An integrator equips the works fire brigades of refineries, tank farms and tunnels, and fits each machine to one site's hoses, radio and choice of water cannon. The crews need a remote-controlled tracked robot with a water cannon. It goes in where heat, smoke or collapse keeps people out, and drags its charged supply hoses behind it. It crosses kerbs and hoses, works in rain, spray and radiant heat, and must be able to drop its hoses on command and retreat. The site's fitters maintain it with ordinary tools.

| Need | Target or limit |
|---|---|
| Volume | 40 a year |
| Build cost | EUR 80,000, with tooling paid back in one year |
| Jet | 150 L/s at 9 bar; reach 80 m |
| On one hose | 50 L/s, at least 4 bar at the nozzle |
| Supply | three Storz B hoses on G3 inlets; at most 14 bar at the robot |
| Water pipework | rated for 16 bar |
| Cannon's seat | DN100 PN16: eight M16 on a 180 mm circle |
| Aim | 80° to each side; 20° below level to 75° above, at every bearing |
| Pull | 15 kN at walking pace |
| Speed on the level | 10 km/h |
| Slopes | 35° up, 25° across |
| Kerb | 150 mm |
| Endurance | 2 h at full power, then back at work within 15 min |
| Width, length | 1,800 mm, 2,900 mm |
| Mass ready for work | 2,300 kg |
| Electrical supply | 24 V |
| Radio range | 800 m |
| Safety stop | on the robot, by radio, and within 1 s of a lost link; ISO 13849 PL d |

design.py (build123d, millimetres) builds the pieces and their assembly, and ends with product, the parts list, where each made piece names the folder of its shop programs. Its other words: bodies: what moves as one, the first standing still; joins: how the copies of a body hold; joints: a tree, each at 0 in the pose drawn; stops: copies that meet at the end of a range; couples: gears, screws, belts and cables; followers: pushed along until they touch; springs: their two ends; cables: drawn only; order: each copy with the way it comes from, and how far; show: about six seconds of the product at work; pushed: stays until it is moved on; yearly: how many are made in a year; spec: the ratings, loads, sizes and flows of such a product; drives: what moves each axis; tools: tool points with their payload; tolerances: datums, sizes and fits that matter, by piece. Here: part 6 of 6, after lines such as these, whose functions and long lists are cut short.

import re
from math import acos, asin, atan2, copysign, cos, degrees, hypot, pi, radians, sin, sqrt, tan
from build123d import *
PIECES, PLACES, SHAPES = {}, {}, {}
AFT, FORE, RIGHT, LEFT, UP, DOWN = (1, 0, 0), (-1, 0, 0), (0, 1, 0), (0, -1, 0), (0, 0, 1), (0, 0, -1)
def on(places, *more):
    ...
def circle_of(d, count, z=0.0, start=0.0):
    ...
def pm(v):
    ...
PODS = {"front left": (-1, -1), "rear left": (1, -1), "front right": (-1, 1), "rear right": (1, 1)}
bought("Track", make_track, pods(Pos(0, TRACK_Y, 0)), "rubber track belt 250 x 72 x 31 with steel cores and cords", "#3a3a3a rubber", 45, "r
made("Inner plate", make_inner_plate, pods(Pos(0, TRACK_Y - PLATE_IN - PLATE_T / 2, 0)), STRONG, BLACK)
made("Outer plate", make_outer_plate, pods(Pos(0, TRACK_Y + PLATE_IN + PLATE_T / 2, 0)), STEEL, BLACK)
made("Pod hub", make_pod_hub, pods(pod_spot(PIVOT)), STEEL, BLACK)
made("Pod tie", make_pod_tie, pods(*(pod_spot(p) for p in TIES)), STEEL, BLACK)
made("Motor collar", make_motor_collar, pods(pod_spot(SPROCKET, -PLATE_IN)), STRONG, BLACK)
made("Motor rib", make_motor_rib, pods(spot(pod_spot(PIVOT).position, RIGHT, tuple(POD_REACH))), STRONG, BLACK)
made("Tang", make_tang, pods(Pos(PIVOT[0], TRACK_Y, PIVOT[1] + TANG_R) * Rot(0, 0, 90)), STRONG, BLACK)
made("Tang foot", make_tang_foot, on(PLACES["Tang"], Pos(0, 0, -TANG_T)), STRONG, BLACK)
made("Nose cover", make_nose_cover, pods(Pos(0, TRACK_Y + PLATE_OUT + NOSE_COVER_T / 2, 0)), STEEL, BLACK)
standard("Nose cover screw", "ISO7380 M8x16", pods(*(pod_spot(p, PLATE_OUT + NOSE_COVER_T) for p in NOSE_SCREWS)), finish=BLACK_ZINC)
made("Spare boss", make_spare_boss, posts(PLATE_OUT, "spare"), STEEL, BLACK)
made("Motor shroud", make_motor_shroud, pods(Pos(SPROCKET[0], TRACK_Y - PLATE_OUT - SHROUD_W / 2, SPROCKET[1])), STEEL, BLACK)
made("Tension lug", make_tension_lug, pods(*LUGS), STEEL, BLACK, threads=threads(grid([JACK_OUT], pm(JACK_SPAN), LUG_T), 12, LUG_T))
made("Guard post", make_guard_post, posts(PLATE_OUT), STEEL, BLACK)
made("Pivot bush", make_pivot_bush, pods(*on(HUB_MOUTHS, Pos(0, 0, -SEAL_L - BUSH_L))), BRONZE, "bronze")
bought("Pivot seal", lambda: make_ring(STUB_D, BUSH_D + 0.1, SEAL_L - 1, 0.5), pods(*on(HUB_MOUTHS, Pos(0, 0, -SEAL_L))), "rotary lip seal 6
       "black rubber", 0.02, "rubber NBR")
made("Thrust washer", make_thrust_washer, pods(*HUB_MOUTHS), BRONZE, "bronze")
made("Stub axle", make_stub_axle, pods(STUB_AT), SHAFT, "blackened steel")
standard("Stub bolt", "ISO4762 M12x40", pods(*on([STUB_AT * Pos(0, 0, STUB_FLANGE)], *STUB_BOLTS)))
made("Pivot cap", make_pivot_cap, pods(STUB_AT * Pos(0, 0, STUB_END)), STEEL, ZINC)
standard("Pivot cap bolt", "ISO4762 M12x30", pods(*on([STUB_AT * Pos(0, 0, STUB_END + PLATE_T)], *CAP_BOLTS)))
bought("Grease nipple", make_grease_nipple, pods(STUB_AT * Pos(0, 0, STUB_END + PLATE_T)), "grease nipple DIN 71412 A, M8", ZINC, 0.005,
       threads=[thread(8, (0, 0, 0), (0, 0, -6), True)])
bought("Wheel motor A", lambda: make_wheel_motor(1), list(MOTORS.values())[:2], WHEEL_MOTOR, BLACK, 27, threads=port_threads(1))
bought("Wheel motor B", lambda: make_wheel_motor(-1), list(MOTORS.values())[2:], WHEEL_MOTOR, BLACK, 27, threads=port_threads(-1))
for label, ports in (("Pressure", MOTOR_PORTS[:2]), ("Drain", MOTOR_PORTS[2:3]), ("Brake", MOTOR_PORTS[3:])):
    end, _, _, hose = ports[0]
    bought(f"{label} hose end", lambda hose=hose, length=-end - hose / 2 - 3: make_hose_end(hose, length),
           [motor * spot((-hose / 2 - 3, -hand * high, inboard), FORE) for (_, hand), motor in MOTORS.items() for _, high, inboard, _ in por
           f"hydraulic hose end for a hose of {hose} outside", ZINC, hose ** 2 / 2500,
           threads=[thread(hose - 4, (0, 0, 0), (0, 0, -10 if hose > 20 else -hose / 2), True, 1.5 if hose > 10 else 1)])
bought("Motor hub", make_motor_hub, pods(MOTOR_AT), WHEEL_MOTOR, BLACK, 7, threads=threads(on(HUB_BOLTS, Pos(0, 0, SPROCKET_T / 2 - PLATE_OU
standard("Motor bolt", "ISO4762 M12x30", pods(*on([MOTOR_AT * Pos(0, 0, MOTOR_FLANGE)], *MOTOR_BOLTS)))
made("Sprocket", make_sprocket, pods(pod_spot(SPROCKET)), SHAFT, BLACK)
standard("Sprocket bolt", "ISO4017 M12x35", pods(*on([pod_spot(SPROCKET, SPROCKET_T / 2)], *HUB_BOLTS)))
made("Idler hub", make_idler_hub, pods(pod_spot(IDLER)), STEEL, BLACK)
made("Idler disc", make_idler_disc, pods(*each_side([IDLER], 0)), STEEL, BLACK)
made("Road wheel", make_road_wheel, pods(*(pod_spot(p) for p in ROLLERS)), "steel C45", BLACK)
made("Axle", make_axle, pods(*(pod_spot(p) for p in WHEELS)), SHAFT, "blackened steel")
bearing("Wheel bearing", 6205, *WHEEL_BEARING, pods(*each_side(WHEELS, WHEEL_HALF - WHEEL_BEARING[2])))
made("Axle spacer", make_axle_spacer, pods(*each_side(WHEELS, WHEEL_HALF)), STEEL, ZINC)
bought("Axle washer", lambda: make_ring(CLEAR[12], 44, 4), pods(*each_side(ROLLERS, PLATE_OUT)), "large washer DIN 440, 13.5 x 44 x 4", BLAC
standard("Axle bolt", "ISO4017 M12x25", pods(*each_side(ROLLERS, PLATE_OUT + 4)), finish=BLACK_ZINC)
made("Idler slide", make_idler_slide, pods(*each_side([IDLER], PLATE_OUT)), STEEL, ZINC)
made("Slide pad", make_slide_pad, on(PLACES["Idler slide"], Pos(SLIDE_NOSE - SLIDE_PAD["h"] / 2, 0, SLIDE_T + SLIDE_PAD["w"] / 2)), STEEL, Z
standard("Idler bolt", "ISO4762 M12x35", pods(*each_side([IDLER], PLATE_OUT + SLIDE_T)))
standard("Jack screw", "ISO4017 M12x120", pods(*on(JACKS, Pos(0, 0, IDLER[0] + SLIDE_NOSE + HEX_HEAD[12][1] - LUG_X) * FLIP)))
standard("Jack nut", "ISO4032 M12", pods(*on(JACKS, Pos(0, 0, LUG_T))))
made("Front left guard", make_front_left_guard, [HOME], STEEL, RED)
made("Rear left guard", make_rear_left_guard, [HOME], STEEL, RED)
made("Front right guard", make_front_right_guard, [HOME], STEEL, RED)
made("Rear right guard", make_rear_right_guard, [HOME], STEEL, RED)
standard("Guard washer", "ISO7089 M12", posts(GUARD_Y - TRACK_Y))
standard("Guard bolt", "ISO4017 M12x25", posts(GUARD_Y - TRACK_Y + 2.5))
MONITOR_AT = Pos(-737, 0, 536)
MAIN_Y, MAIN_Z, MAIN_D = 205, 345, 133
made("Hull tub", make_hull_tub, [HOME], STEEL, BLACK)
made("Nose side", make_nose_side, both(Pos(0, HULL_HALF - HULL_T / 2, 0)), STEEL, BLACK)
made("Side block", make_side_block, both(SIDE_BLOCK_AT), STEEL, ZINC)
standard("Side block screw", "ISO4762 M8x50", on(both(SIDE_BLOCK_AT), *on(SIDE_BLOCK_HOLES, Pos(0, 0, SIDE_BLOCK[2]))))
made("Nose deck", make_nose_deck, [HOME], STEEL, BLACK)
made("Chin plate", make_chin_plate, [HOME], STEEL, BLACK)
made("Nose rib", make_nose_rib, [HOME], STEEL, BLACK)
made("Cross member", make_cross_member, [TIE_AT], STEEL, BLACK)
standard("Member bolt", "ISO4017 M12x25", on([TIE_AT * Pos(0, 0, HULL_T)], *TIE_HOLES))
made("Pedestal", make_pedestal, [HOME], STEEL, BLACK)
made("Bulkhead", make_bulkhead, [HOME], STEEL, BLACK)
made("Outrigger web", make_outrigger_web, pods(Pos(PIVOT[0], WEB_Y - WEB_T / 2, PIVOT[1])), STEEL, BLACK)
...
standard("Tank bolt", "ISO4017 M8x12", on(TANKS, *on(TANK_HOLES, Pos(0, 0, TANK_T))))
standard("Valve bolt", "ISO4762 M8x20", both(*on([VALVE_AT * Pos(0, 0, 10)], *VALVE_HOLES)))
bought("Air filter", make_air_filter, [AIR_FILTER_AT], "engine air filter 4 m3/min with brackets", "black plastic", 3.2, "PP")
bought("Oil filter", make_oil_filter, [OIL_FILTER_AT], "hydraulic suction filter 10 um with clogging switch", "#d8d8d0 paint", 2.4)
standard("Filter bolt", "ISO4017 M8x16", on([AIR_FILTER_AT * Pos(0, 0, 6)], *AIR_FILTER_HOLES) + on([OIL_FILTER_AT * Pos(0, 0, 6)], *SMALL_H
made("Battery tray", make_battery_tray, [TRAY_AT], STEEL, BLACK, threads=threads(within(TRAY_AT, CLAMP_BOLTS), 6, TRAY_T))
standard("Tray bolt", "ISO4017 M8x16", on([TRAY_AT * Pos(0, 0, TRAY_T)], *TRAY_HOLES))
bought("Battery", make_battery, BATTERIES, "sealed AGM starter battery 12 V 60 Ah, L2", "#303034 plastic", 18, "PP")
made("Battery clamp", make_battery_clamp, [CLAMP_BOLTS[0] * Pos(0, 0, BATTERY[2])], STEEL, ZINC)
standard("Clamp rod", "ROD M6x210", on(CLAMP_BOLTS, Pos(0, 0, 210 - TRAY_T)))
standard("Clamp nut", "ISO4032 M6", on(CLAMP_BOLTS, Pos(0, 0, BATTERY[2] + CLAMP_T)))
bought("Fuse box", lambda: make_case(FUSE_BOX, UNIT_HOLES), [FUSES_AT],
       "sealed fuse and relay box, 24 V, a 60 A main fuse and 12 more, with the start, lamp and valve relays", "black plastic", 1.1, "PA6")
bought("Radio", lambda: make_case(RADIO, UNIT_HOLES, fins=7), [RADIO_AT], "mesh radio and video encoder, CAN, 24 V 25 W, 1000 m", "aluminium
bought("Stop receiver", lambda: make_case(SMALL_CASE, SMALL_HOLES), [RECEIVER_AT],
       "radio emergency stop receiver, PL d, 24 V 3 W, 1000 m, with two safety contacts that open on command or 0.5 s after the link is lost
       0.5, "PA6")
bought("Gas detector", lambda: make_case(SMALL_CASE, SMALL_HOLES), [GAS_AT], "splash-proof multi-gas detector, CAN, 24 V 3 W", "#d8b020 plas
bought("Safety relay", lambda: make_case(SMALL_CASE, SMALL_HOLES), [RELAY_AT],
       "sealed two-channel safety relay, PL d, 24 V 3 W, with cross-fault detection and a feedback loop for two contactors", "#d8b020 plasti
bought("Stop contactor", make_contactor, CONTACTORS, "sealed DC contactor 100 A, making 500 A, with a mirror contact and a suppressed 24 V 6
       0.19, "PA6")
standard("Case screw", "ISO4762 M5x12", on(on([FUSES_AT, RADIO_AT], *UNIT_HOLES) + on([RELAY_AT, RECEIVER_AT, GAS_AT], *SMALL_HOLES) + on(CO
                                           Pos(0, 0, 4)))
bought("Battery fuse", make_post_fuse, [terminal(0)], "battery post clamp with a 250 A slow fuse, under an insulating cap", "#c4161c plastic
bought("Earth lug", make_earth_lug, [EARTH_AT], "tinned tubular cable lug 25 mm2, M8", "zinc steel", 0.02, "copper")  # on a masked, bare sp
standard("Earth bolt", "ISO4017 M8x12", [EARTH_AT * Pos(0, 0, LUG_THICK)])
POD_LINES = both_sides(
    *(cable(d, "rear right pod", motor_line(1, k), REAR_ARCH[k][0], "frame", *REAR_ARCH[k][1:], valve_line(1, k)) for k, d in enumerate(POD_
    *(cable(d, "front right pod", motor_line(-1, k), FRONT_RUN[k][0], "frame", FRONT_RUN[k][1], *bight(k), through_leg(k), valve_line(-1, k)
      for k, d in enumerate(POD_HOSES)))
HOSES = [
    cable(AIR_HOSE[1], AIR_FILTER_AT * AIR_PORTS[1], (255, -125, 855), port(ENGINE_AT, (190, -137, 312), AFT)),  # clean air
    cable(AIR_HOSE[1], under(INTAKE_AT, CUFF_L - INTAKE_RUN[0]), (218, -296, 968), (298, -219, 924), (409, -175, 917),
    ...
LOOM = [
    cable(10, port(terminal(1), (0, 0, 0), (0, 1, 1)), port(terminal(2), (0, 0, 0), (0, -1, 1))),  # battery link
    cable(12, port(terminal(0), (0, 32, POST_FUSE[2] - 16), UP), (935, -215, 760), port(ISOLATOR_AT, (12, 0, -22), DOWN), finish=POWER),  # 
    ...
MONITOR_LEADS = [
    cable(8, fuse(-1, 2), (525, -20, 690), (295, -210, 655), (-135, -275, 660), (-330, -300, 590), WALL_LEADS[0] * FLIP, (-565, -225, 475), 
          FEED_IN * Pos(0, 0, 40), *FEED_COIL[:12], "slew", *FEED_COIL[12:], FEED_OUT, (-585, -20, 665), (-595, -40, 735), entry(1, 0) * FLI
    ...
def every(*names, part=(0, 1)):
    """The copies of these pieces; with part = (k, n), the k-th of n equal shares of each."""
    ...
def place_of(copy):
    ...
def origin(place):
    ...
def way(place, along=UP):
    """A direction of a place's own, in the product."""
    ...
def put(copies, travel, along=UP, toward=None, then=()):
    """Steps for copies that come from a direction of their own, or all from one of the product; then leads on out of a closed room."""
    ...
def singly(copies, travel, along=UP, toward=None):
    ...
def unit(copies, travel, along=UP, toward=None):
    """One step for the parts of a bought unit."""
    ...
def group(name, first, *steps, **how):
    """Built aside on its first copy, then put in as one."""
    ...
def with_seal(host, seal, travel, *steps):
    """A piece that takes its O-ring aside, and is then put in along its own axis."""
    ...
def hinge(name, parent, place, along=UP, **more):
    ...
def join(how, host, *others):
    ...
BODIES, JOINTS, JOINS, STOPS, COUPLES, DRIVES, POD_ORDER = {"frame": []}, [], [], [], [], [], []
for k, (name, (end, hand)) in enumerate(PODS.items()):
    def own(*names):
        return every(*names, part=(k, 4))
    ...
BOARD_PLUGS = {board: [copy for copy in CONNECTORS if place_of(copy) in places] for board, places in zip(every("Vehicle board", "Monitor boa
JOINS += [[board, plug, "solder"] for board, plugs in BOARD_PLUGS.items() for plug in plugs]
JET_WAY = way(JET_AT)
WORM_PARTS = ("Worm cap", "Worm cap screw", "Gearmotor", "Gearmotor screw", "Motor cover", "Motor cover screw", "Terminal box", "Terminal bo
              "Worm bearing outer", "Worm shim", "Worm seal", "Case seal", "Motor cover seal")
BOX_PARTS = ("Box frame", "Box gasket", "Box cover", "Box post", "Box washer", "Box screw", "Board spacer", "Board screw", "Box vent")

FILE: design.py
BODIES.update({
    "slew": every("Turret sleeve", "Cable drum", "Drum lid", "Drum screw", "Drum grommet", "Slew bearing outer", "Slew case", "Elbow", "Turret bolt", "Ball",
                  "Neck screw", "Trunnion bush", "Pitch case", "Trunnion arm", "Arm screw", "Pitch cover", "Pitch cover screw", "Arm dowel", "Box bracket",
                  "Box nut", "Monitor lead plate", "Monitor board", "Seal liner", "Pitch cover seal", "Monitor nipple", *WORM_PARTS)
    + every(*BOX_PARTS, part=(1, 2)) + ["Spigot seal-4", *BOARD_PLUGS["Monitor board-1"]],
    "slew worm": ["Slew worm-1", "Worm bearing inner-1", "Worm bearing inner-3", "Gearmotor shaft-1", "Hand knob-1", "Knob pin-1"],
    "pitch worm": ["Pitch worm-1", "Worm bearing inner-2", "Worm bearing inner-4", "Gearmotor shaft-2", "Hand knob-2", "Knob pin-2"],
    "segment": every("Ball segment", "Segment bush", "Ball seal"),
    "pitch": every("Outlet cap", "Segment seal", "Drive trunnion", "Free trunnion", "Trunnion screw", "Pitch wheel", "Barrel", "Barrel seal", "Nozzle body",
                   "Trunnion dowel", "Outlet screw", "Swivel nut", "Nozzle seal", "Sleeve seal", "Spider", "Stem", "Stem bolt", "Baffle spring",
                   "Stem cap", "Stem cap screw", "Actuator", "Actuator screw", "Lamp bar", "Lamp bar screw", "Nozzle lamp", "Nozzle lamp lens",
                   "Nozzle lamp screw", "Lamp grommet"),
    "sleeve": every("Nozzle sleeve", "Sleeve screw", "Actuator rod", "Rod screw"), "baffle": every("Baffle"), "camera pan": every("Dome yoke"),
    "camera tilt": every("Dome ball"),
    "shackle": every("Shackle", "Shackle pin")})
# The controller knows both angles and stops 2 degrees short of each end; beyond 70 degrees of slew it holds the jet at 15 below level or higher, over the nose lamps.
JOINTS += [
    hinge("slew", "frame", MONITOR_AT, range=[-SLEW_SWING, SLEW_SWING]), hinge("slew worm", "slew", WORMS[0]),
    hinge("pitch", "slew", JET_AT, RIGHT, range=[-PITCH_SWING, PITCH_SWING]), hinge("pitch worm", "slew", WORMS[1]),
    hinge("segment", "slew", JET_AT, RIGHT, range=[-SEGMENT_SWING, SEGMENT_SWING]),
    {**hinge("sleeve", "pitch", JET_AT, range=[0, STROKE]), "type": "slide"},
    {**hinge("baffle", "pitch", JET_AT, range=[0, BAFFLE_LIFT], holds_by="load"), "type": "slide"},
    hinge("camera pan", "frame", CAMERA_AT), hinge("camera tilt", "camera pan", CAMERA_AT * Pos(0, 0, TILT_Z), RIGHT, range=[-90, 90]),
    hinge("shackle", "frame", SHACKLE_AT, RIGHT, slack=True)]
STOPS += [{"joint": "slew", "at": at, "between": ["Elbow-1", pin]} for at, pin in zip(pm(SLEW_SWING), every("Stop pin"))]
STOPS += [{"joint": "sleeve", "at": 0, "between": ["Nozzle sleeve-1", "Nozzle body-1"]},
          {"joint": "sleeve", "at": STROKE, "between": ["Actuator rod-1", "Actuator-1"]},
          {"joint": "baffle", "at": 0, "between": ["Baffle-1", "Stem-1"]}, {"joint": "baffle", "at": BAFFLE_LIFT, "between": ["Baffle-1", "Stem cap-1"]}]
COUPLES += [{"follows": "slew worm", "drive": "slew", "ratio": SLEW_TEETH, "between": ["Slew worm-1", "Slew wheel-1"]},
            {"follows": "pitch worm", "drive": "pitch", "ratio": -PITCH_TEETH, "between": ["Pitch worm-1", "Pitch wheel-1"]}]
# Each gearmotor gives 16 N m at 50 rpm, and a worm passes on 40% of it. Weight, seals and trunnions ask 135 N m of the pitch under full flow.
# These two axes have no brakes; their worms lock themselves
DRIVES += [{"joint": "slew", "by": ["Gearmotor-1", "Gearmotor shaft-1"], "rated": 310, "peak": 450, "speed": 6, "brake": True},
           {"joint": "pitch", "by": ["Gearmotor-2", "Gearmotor shaft-2"], "rated": 155, "peak": 225, "speed": 12, "brake": True},
           {"joint": "sleeve", "by": ["Actuator-1", "Actuator rod-1"], "rated": 1500, "peak": 1900, "speed": 8},
           {"joint": "camera pan", "by": ["Dome base-1", "Dome yoke-1"], "rated": 2, "peak": 3, "speed": 60},
           {"joint": "camera tilt", "by": ["Dome yoke-1", "Dome ball-1"], "rated": 1, "peak": 1.5, "speed": 40}]

# Welds: MAG on hull, tanks and hood, TIG on the stainless pipework.
JOINS += join("weld", "Hull tub-1", "Bulkhead-1", "Chin plate-1", *every("Nose side")) + join("weld", "Nose rib-1", "Nose deck-1",
    "Chin plate-1") + join("weld", "Nose deck-1", "Pedestal-1", "Chin plate-1", "Tow eye-1", *every("Nose side"))
JOINS += join("weld", "Outrigger cheek-2", "Tow eye-2") + join("weld", "Outrigger cheek-4", "Tow eye-3") + [[a, b, "weld"]
    for a, b in zip(every("Nose side"), every("Left cheek tab", "Right cheek tab"))]
JOINS += join("weld", "Main elbow-1", "Main flange-1", "Skew pipe-1") + join("weld", "Skew pipe-1", "Main pipe-1") + join("clamp", "Pipe coupling-1",
    "Main pipe-1", "Header stub-1")
JOINS += join("weld", "Header-1", "Header stub-1", *every("Header cap", "Inlet nipple", "Header saddle"))
JOINS += join("weld", "Header stub-1", "Header flange-2") + join("weld", "Header flange-1", *every("Header saddle"))
JOINS += join("weld", "Roof-1", "Intake neck-1", "Roof doubler-1") + join("clamp", "Precleaner-1", "Intake neck-1") + join("clamp", "Intake cuff-1", "Intake neck-1")
JOINS += join("weld", "Tail pipe-1", "Pipe flange-1") + join("clamp", "Silencer-1", "Tail pipe-1")
JOINS += join("press", "Roof-1", *every("Hatch nut")) + join("press", "Cowl-1", *every("Strip nut")) + join("clamp", "Battery fuse-1", "Battery-1")
JOINS += join("weld", "Cowl-1", "Front panel-1", "Cross tube-2", *every("Cowl rail")) + join("weld", "Front panel-1",
    *every("Front post")) + join("weld", "Rear cover-1", "Tail cover-1", "Cross tube-4", "Cross tube-5")
JOINS += join("press", "Front panel-1", *every("Grille nut")) + join("press", "Tail cover-1", *every("Door nut")) + join("press", "Switch well-1",
    *every("Switch plate nut")) + join("weld", "Left side panel-1", "Switch well-1")
JOINS += join("press", "Riser-1", "Slew wheel-1") + join("press", "Slew wheel-1", *every("Stop pin"))
JOINS += join("press", "Ball segment-1", *every("Segment bush")) + join("press", "Nozzle body-1", "Spider-1")
JOINS += join("press", "Elbow-1", "Seal liner-1") + join("press", "Outlet cap-1", *every("Trunnion dowel"))
JOINS += join("press", "Pitch case-1", "Trunnion bush-1") + join("press", "Trunnion arm-1", "Trunnion bush-2")
JOINS += join("press", "Turret sleeve-1", *every("Slew bearing outer")) + join("press", "Elbow-1", *every("Arm dowel")) + join("press", "Box bracket-1",
    *every("Box nut"))
JOINS += [[host, nut, "press"] for host, nut in zip(every("Cover bracket", "Left cheek tab", "Right cheek tab"), every("Cover nut", "Cheek nut"))]
NUT_HOSTS = [f"{name}-{k}" for k in (1, 2) for name, _ in RAIL_NUTS] + [bow for bow in every("Roof bow") for _ in BOW_SCREWS[::2]]
JOINS += [[host, nut, "crimp"] for host, nut in zip(NUT_HOSTS, every("Rivet nut"))]
# Grommets, edge trim and lead plates are rubber that is pushed into its wall
GROMMET_HOSTS = [f"{name}-1" for name, places in SHEET_LEADS.items() for _ in places] + ["Lamp bar-1"] * 2 + every("Cable drum", "Box frame", "Roof")
JOINS += [[host, rubber, "press"] for host, rubber in zip(GROMMET_HOSTS,
    every("Sheet grommet", "Lamp grommet", "Drum grommet", "Vehicle lead plate", "Monitor lead plate", "Roof grommet"))]
JOINS += join("press", "Air wall-1", *every("Wall grommet")) + join("press", "Hull tub-1", *every("Floor trim"))
JOINS += [[host, rubber, "press"] for host, rubber in zip(every("Front outrigger cheek", "Bulkhead", "Tank wrapper"),
                                                          every("Outrigger trim", "Bulkhead trim", "Hose plate"))]
JOINS += [[base, frame, "weld"] for base, frame in zip(("Bulkhead-1", "Box bracket-1"), every("Box frame"))]  # tight all round
JOINS += [[lid, gasket, "glue"] for lid, gasket in zip(every("Box cover"), every("Box gasket"))]
CROSS_RAILS = ("Front post", "Cowl rail", "Roof rail", "Top rail", "Top rail")
TANK_ORDER, SIDE_ORDER, MOTOR_ORDER = [], [], []
for k, (name, hand) in enumerate((("Left", -1), ("Right", 1))):
    def own(*names):
        return every(*names, part=(k, 2))

    out, inward, ring_copies = (0, hand, 0), (0, -hand, 0), own(*RAILS)
    panel, cheek, scoop, field, cover, brow, quarter = (f"{name} {piece}-1"
        for piece in ("side panel", "cheek", "scoop", "raised field", "side cover", "brow", "quarter"))
    JOINS += [[a, b, "weld"] for a, b in zip(ring_copies, ring_copies[1:] + ring_copies[:1])] + [[tube_copy, *own(rail_name), "weld"]
        for tube_copy, rail_name in zip(every("Cross tube"), CROSS_RAILS)]
    JOINS += join("weld", brow, "Cowl-1", *own("Roof rail")) + join("weld", quarter, "Rear cover-1", "Tail cover-1", *own("Rear post")) + join("weld", panel,
        cheek, scoop, field) + join("weld", cover, *own("Cover bracket"))
    JOINS += join("weld", *own("Roof rail"), *every("Roof bow")) + join("weld", *own("Wall strip", "Sill", "Front post"))
    (wrapper, swash, suction), walls, gussets = own("Tank wrapper", "Swash plate", "Suction pipe"), own("Tank side"), own("Tank gusset")
    filler_boss, outlet_boss, *other_bosses = own("Tank boss")
    JOINS += join("weld", wrapper, swash, *walls, *gussets, *own("Tank boss")) + join("weld", walls[0], walls[1], swash) + join("weld", outlet_boss, suction)
    JOINS += [[wall, gusset, "weld"] for wall, gusset in zip(walls[::-1] + walls, gussets)]
    TANK_ORDER += group(f"{name.lower()} tank", wrapper, put(walls[:1], 100, RIGHT), put([swash], 200, LEFT), put(walls[1:], 100, RIGHT), put(gussets, 120, DOWN),
                        group(f"{name.lower()} tank outlet", outlet_boss, put([suction], 20), toward=way(place_of(outlet_boss)), travel=SUCTION_L + 20),
                        put([filler_boss, *other_bosses], 20), put(own("Tank plug"), 20), put(own("Level sender"), 400), put(own("Hose plate"), 10, toward=AFT),
                        toward=UP, travel=600) + put(own("Tank bolt"), 30)
    switches = put(["Switch well-1"], 30, toward=inward) + put(every("Switch plate nut"), 10) + group(
        "switches", "Switch plate-1", put(every("Display", "Stop button", "Key switch"), 50), put(every("Display screw", "Switch nut"), 45), toward=out,
        travel=100) + put(every("Switch plate screw"), 60)
    SIDE_ORDER += group(
        f"{name.lower()} side", panel, put([cheek], 30, toward=FORE), put([scoop], 40, toward=inward), put([field], 20, toward=out), switches * (k == 0),
        group(f"{name.lower()} cover", cover, *(group(bracket.lower(), bracket, put([nut], 10), toward=inward, travel=70)
            for bracket, nut in zip(own("Cover bracket"), own("Cover nut"))), toward=out, travel=30), put(own("Cover screw"), 20),
        put([f"Sheet grommet-{k + 1}"], 10, DOWN), unit(own("Nose lamp", "Nose lamp lens"), 20), put(own("Nose lamp screw"), 15), toward=out, travel=420)
    worm, rings, races = ("Slew worm-1", "Pitch worm-1")[k], every("Worm bearing inner")[k::2], every("Worm bearing outer")[k::2]
    motor_seal, cap_seal, cap, lip_seal = own("Case seal", "Worm cap", "Worm seal")
    JOINS += join("press", ("Slew case-1", "Pitch case-1")[k], *races) + join("press", worm, *rings, *own("Knob pin")) + join("press", cap, lip_seal)
    MOTOR_ORDER.append([
        {"put": [worm], "from": way(WORMS[k]), "travel": 215, "lead": LEAD, "at": origin(WORMS[k])}, *unit([rings[0], races[0]], 30),
        *unit([rings[1], races[1]], 75), {"group": f"gearmotor {k + 1}", "steps": [{"put": own("Gearmotor", "Gearmotor shaft")}, {"put": [motor_seal], "in_place": "opened"}]},
        {"put": [f"@gearmotor {k + 1}"], "from": way(WORMS[k]), "travel": 20}, *put(own("Gearmotor screw"), 120),
        *put(own("Worm shim"), 60), *with_seal(cap, cap_seal, 60, put([lip_seal], 15)), *put(own("Worm cap screw"), 20), *put(own("Hand knob"), 20),
        *put(own("Knob pin"), 22), *with_seal(*own("Motor cover", "Motor cover seal"), 125), *put(own("Motor cover screw"), 12),
        *put(own("Terminal box"), 10, FORE), *put(own("Terminal box screw"), 25)])


def box_order(k, board):
    _, gasket, lid, posts, washers, lid_screws, spacers, screws, vent = (every(name, part=(k, 2)) for name in BOX_PARTS)
    plate, out = every("Vehicle lead plate", "Monitor lead plate")[k], way(BOXES[k])
    return (put([plate], 10, FORE) + put(vent, 10) + put(spacers, 80) + group(board.lower(), board, put(BOARD_PLUGS[board], 10), toward=out, travel=70) + put(screws, 70)
            + put(posts, 80) + group(f"cover {k + 1}", *lid, put(gasket, 10, DOWN), toward=out, travel=15) + put(washers, 10) + put(lid_screws, 20))


def fit(*names, travel=15, then=()):
    """Units that are set on a sheet and screwed from behind it."""
    return [step for name in names for step in put(every(name), 50) + put(every(f"{name} screw"), travel, then=then)]


OUT_ABOVE, OUT_BELOW = [(0, 0, 700)], [(-200, 0, 0), (0, 0, -800)]

# Screws and the barrel's thread go in with medium thread locker. The monitor is built and pressure-tested on the bench.
MONITOR_ORDER = [
    {"put": every("Spigot seal")[:3], "in_place": "opened"},
    *group("turret", "Turret sleeve-1", unit(every("Slew bearing inner", "Slew bearing outer"), 40), toward=UP, travel=120), *put(["Lock nut-1"], 80),
    *put(["Key-1"], 10), *put(["Slew case-1"], 80), *group("wheel", "Slew wheel-1", put(every("Stop pin"), 30), toward=UP, travel=60),
    *MOTOR_ORDER[0], *group("elbow", "Elbow-1", put(["Seal liner-1"], 45, DOWN), toward=UP, travel=45), *put(every("Turret bolt"), 95),
    *group("ball", "Ball-1", [{"put": ["Spigot seal-4"], "in_place": "opened"}], toward=JET_WAY, travel=30), *put(every("Neck screw"), 150),
    *group("segment", "Ball segment-1", put(every("Segment bush"), 10), [{"put": ["Ball seal-1"], "in_place": "opened"}], toward=JET_WAY, travel=90),
    *group("outlet", "Outlet cap-1", [{"put": ["Segment seal-1"], "in_place": "opened"}], put(every("Outlet screw"), 10), put(every("Trunnion dowel"), 15),
           toward=JET_WAY, travel=120),
    *put(every("Drive trunnion", "Free trunnion"), 30), *put(every("Trunnion screw"), 50),
    *put(every("Arm dowel"), 20), *group("pitch case", "Pitch case-1", put(["Trunnion bush-1"], 30, DOWN), toward=LEFT, travel=70),
    *group("arm", "Trunnion arm-1", put(["Trunnion bush-2"], 30, DOWN), toward=RIGHT, travel=40),
    *group("bracket", "Box bracket-1", put(["Box frame-2"], 20), put(every("Box nut"), 8), toward=way(BOXES[1]), travel=100), *put(every("Arm screw"), 50),
    *put(["Pitch wheel-1"], 50), *with_seal("Pitch cover-1", "Pitch cover seal-1", 30), *put(every("Pitch cover screw", "Monitor nipple"), 15),
    *MOTOR_ORDER[1], *box_order(1, "Monitor board-1"),
    *group("barrel", "Barrel-1", put(["Swivel nut-1"], 160, DOWN), [{"put": every("Barrel seal", "Nozzle seal"), "in_place": "opened"}], toward=JET_WAY, travel=40),
    *group("nozzle", "Nozzle body-1", group("stem", "Stem-1", put(["Spider-1"], 20, DOWN), put(["Stem bolt-1"], 50), toward=[-v for v in JET_WAY], travel=300),
           put(["Baffle-1"], 170), put(["Baffle spring-1"], 170), put(["Stem cap-1"], 40), put(["Stem cap screw-1"], 50),
           [{"put": ["Sleeve seal-1"], "in_place": "opened"}], put(["Nozzle sleeve-1"], 190), put(every("Sleeve screw"), 10),
           unit(every("Actuator", "Actuator rod"), 40, AFT), put(every("Actuator screw", "Rod screw"), 70),
           group("lamp bar", "Lamp bar-1", *(unit(every("Nozzle lamp", "Nozzle lamp lens", part=(k, 2)), 20) for k in (0, 1)), put(every("Nozzle lamp screw"), 15),
                 put(every("Lamp grommet"), 10, DOWN), toward=way(JET_AT, AFT), travel=20),
           put(every("Lamp bar screw"), 90), toward=JET_WAY, travel=50)]
ORDER = [
    {"put": ["Hull tub-1"]}, *put(["Bulkhead-1"], 30, toward=AFT), *put(["Box frame-1"], 20), *put(every("Nose side"), 30, toward=FORE), *put(["Chin plate-1"], 30, toward=DOWN),
    *put(["Nose rib-1"], 30), *put(["Nose deck-1"], 60, toward=(-0.8, 0, 0.6)),
    *put(["Pedestal-1"], 120, toward=UP), *put(every("Outrigger cheek", "Front outrigger cheek"), 200, toward=DOWN),
    *put(every("Outrigger web"), 360, toward=DOWN), *put(every("Tow eye"), 30, AFT),
    *group("left tab", "Left cheek tab-1", put(["Cheek nut-1"], 8), toward=LEFT, travel=30),
    *group("right tab", "Right cheek tab-1", put(["Cheek nut-2"], 8), toward=RIGHT, travel=30), *fit("Nose camera", travel=400, then=OUT_ABOVE),
    *put(["Shackle-1"], 80, toward=FORE), *put(["Shackle pin-1"], 70, toward=LEFT), *put(every("Side block"), 30), *put(every("Side block screw"), 55),
    {"put": every("Outrigger trim", "Floor trim", "Bulkhead trim"), "in_place": "opened"},
    *({"put": [copy], "path": [[12 * v for v in way(place_of(copy))], [0, 0, -200]]} for copy in every("Buffer")),
    *group("main", "Main elbow-1", put(["Main flange-1"], 20), put(["Skew pipe-1"], 20, AFT), put(["Main pipe-1"], 20, AFT),
           path=[[0, 0, -2], [275, 0, 0], [0, 0, 400]]),
    *put(["Pipe coupling-1"], 100, toward=AFT),
    *group("header", "Header stub-1", put(["Header-1"], 60, toward=AFT), put(every("Header saddle"), 40, FORE), put(["Header flange-1"], 20, DOWN),
           put(["Header flange-2"], 400, DOWN), put(every("Header cap"), 20), put(every("Inlet nipple"), 40), toward=AFT, travel=420),
    *(step for bolt in every("Header bolt") for step in put([bolt], 30, then=[(0, (abs(place_of(bolt).position.Y) - MAIN_Y) / 6, 0), *OUT_ABOVE])),
    *(step for pair in zip(every("Inlet coupling"), every("Inlet adapter")) for step in unit(list(pair), 40)),
    *put(every("Spray valve", "Drain plug"), 40), *POD_ORDER,
    *put(every("Air filter", "Oil filter", "Stop receiver", "Safety relay", "Stop contactor", "Gas detector", "Fuse box", "Radio", "Battery tray", "Earth lug"), 20),
    *put(every("Filter bolt", "Tray bolt", "Case screw", "Earth bolt"), 17),
    *put(every("Engine mount"), 20), *group("engine", "Engine-1", put(["Pump-1"], 60), put(every("Pump bolt"), 38), put(["Silencer-1"], 20),
                                            put(every("Silencer bolt"), 30), put(["Heat shield-1"], 140, RIGHT), put(every("Shield bolt"), 20),
                                            path=[[0, 0, 135], [-230, 0, 0], [0, 0, 800]]),
    *put(every("Engine bolt"), 30), *put(["Cooler-1"], 30, FORE, then=OUT_ABOVE), *put(every("Floor bolt"), 20),
    *put(["Cross member-1"], 600), *put(every("Member bolt"), 30),
    *group("wall", "Air wall-1", put(every("Wall grommet"), 10, DOWN), path=[[-3, 0, 0], [0, 0, 700]]),
    *put(every("Wall bolt"), 20), *TANK_ORDER, *put(["Breather-1"], 30),
    *put(every("Valve block"), 200), *put(every("Valve bolt"), 30),
    *({"put": [copy], "path": [[0, 0, 42], [220, 0, 0]]} for copy in every("Battery")), *put(every("Clamp rod"), 215), *put(["Battery clamp-1"], 20),
    *put(every("Clamp nut"), 15), *put(["Battery fuse-1"], 25), *box_order(0, "Vehicle board-1"),
    *group("hood", "Sill-1", singly(every(*RAILS[:-1], part=(0, 2)), 40, toward=LEFT), put(every("Cross tube", "Roof bow"), 30, toward=RIGHT),
           singly(every(*RAILS, part=(1, 2)), 40, toward=RIGHT), put(every("Wall strip"), 40, toward=AFT),
           put(["Front panel-1"], 30, toward=FORE), put(["Cowl-1"], 30, toward=(-0.8, 0, 0.6)), put(every("Strip nut"), 10),
           put(every("Cowl strip"), 20), put(every("Strip screw"), 15),
           put(["Rear cover-1"], 30, toward=UP), put(["Tail cover-1"], 30, toward=AFT),
           put(["Left brow-1", "Left quarter-1"], 80, toward=LEFT), put(["Right brow-1", "Right quarter-1"], 80, toward=RIGHT), put(every("Grille nut"), 10),
           put(every("Rivet nut"), 22),
           put(every("Sheet grommet")[2:4], 10, DOWN), put(every("Sheet grommet")[6:10], 10, DOWN),
           put(every("Sheet grommet")[4:6] + every("Sheet grommet")[10:], 120, DOWN, then=OUT_BELOW),
           put(every("Door nut"), 30, then=OUT_BELOW), fit("Beacon", "Rear camera", "Isolator", travel=120, then=OUT_BELOW),
           fit("Strobe", "Aerial", "Coolant filler"), *(unit(every("Tail lamp", "Tail lamp lens", part=(k, 2)), 20) for k in (0, 1)),
           put(every("Tail lamp screw"), 15), toward=UP, travel=900),
    *(step for k, hand in enumerate((-1, 1)) for step in put(every("Sill bolt", part=(k, 2)), 50, then=[(0, 100 * hand, 0)])),
    *group("roof", "Roof-1", put(["Intake neck-1"], 40), singly(["Roof doubler-1", "Roof grommet-1"], 10, DOWN), put(every("Hatch nut"), 10),
           unit(every("Precleaner", "Hose band"), 50), unit(every("Dome base", "Dome yoke", "Dome ball"), 20), put(every("Dome base screw"), 20),
           fit("Fuel filler", "Spray head"), put(["Intake cuff-1"], 30, DOWN), toward=UP, travel=100),
    *put(every("Roof screw", "Grille", "Rear door"), 22), *put(every("Grille screw", "Door screw"), 15),
    *group("tail pipe", "Tail pipe-1", put(["Pipe flange-1"], 80, DOWN), toward=way(EXHAUST_AT), travel=80),
    *put(["Roof hatch-1"], 20), *put(every("Hatch screw"), 15), *SIDE_ORDER, *put(every("Panel washer"), 10), *put(every("Panel screw", "Cheek screw"), 20),
    *group("monitor", "Riser-1", MONITOR_ORDER, toward=UP, travel=700),
    *(step for bolt in every("Monitor bolt") for step in put([bolt], 47, then=[(0, copysign(160, place_of(bolt).position.Y), 0), (-700, 0, 0)])),
    *group("drum", "Cable drum-1", put(["Drum grommet-1"], 10, DOWN), turn={"at": origin(MONITOR_AT), "axis": list(UP), "angle": 180}, toward=FORE, travel=200),
    *put(["Drum lid-1"], 200, AFT),
    *put(every("Drum screw"), 12),
    *put(every("Front left guard", "Rear left guard"), 250, toward=LEFT), *put(every("Front right guard", "Rear right guard"), 250, toward=RIGHT),
    *put(every("Guard washer"), 10), *put(every("Guard bolt"), 30)]


def dowel_holes(mouths, d, position=DOWEL_POSITION):
    return [{"at": origin(p * Pos(0, 0, -3)), "d": d, "size": "H7", "position": position} for p in mouths]


def hexagon_flats(across_flats, z):
    return [{"at": origin(p), "place": 0.015} for p in circle_of(across_flats, 6, z)]


# Each pattern of dowel holes is drilled and reamed in one set-up on the mill, and holds its position within itself.
TOLERANCES = {
    "Elbow": {"features": dowel_holes(PAD_PINS, PAD_DOWEL_D, PAD_POSITION)},
    "Outlet cap": {"features": dowel_holes(on([beside(EAR_Y)], *EAR_DOWELS), DOWEL_D)},
    **{arm: {"datums": [[*PAD, 0], *(origin(p * Pos(0, 0, ARM_T / 2)) for p in ARM_DOWELS[:2])],
             "features": dowel_holes(on(ARM_DOWELS, Pos(0, 0, ARM_T)), PAD_DOWEL_HOLE)} for arm in ("Pitch case", "Trunnion arm")},
    "Drive trunnion": {"features": dowel_holes(on(EAR_DOWELS, Pos(0, 0, TRUNNION_FLANGE)), DOWEL_HOLE)
                       + hexagon_flats(PITCH_SEAT - SEAT_PLAY, WHEEL_SEAT_Z + WHEEL_FACE / 2)}}

product = {
    "name": "Tracked firefighting robot", "yearly": 40, "pieces": PIECES, "bodies": BODIES, "joins": JOINS, "joints": JOINTS, "stops": STOPS,
    "couples": COUPLES, "drives": DRIVES, "tolerances": TOLERANCES,
    "followers": [{"joint": "segment", "between": ["Ball segment-1", "Outlet cap-1"], "pushed": True}],
    "springs": [{"copy": "Baffle spring-1", "from": ["baffle", origin(JET_AT * Pos(0, 0, BAFFLE_Z[0] + 12))],
                 "to": ["pitch", origin(JET_AT * Pos(0, 0, STEM_END))]}],
    "tools": [{"on": "Nozzle body-1", "at": origin(JET_AT * Pos(0, 0, BODY_END)), "payload_kg": 3}],  # the water in barrel and nozzle
    # Rails
    #   24 V main: two 12 V 60 Ah batteries in series and the 45 A alternator; from a 250 A fuse on the plus post, 25 mm2 through the isolator to the starter,
    #     and 10 mm2 to the fuse box's 60 A main fuse. The minus post is strapped to engine and hull.
    #   24 V drives, 30 A fuse, 21 A: behind two 100 A contactors in series, which can close onto the monitor board's 940 uF (300 A through its lead).
    #     The safety relay, fed by the key switch, holds them in while both channels of stop button and stop receiver are closed. It reads their mirror
    #     contacts, and won't start again if either has welded.
    #     It supplies the pump, brake and bypass solenoids (10 A fuse, 6.3 A, by vehicle board J1.1), the monitor board (15 A fuse, 13.6 A) and the fuel solenoid (1 A).
    #     A stop at the robot or at the remote control, or a lost link, centres the pumps, lets the springs set the brakes, halts the monitor and stops the engine,
    #     whatever the controllers do.
    #   24 V services, 15 A, live after a stop: vehicle board and relay coils (0.6 A), radio, stop receiver and cameras (2.1 A), gas detector, level senders and
    #     display (0.5 A), and through relays the lamps and beacons (4.3 A), releases (3.8 A) and spray valve (0.4 A).
    #   5 V, 1 A: a converter on each board, for its controller, CAN, the encoders and the potentiometer.
    # Drives, brakes and sensors
    #   Wheel motors: pump hoses to a valve block on each side, two pressure hoses and a drain to each pod. Four pump solenoids, 0.75 A each: vehicle board J3.
    #   Brake and bypass valves, 0.83 A each: vehicle board J4 (left) and J5 (right), which also take the four speed pickups by way of the valve blocks.
    #   Slew and pitch motors, 5.2 A: MOSFET bridges on the monitor board, J2 and J3, 1.5 mm2, each held to 7.5 A by its shunt; only one starts at a time.
    #     Their absolute encoders: SSI on the same plugs. The worms are their brakes.
    #   Nozzle actuator, 1.5 A, 1.9 A peak, and its potentiometer: DRV8871, monitor board J4. Nozzle lamps, 1.7 A: J5.
    #   Dome camera: its own drivers, encoders and slip ring, on one lead from the radio, like the two driving cameras.
    #   Start, lamp, warning, spray and release relays: vehicle board J2.
    #   Governor, engine sensors, clogging switch, level senders, gas detector and display: CAN junction in the fuse box.
    #   The fan runs on the engine's belt. It pushes: fresh air comes in at the end away from the fire, by the rear door, the quarters, the roof's slots and the
    #     open tail, passes batteries, electrics and gas detector before engine and cooler, and leaves by the grille and under the cheeks.
    "cables": POD_LINES + HOSES + LOOM + MONITOR_LEADS, "order": ORDER,
    "show": [{"move": {f"{name} drive": 360 for name in PODS}, "seconds": 1.5}, {"move": {"slew": 60, "pitch": 30, "camera pan": 60}, "seconds": 1.5},
             {"move": {"sleeve": STROKE, "baffle": BAFFLE_LIFT, "camera tilt": 30}, "seconds": 0.7},
             {"move": {"slew": -60, "pitch": -25, "camera pan": -60}, "seconds": 2}],
    "spec": {"grams": 2000000, "size": [None, 1600, None], "volts": 24, "mates": [["Inlet nipple-1", "G3"], ["Riser-1", "PCD 180"]],
             "loads": [{"on": "Nozzle body-1", "newtons": 6400, "way": [-v for v in JET_WAY]},  # the jet's reaction
                       {"on": "Tow eye-1", "newtons": 15000, "way": list(FORE)},  # the pull
                       {"joint": "rear left drive", "newton_metres": 620},
                       *({"in": copy, "bar": 16} for copy in ("Header-1", "Main pipe-1", "Elbow-1", "Barrel-1"))],
             "flows": [{"of": "water", "bar": 9, "in": origin(INLETS[1] * Pos(0, 0, INLET_L + 60)), "out": origin(JET_AT * Pos(62, 0, BAFFLE_Z[1] + BAFFLE_LIFT + 8)),
                        "open": {"baffle": BAFFLE_LIFT}, "bore": 10}]}}
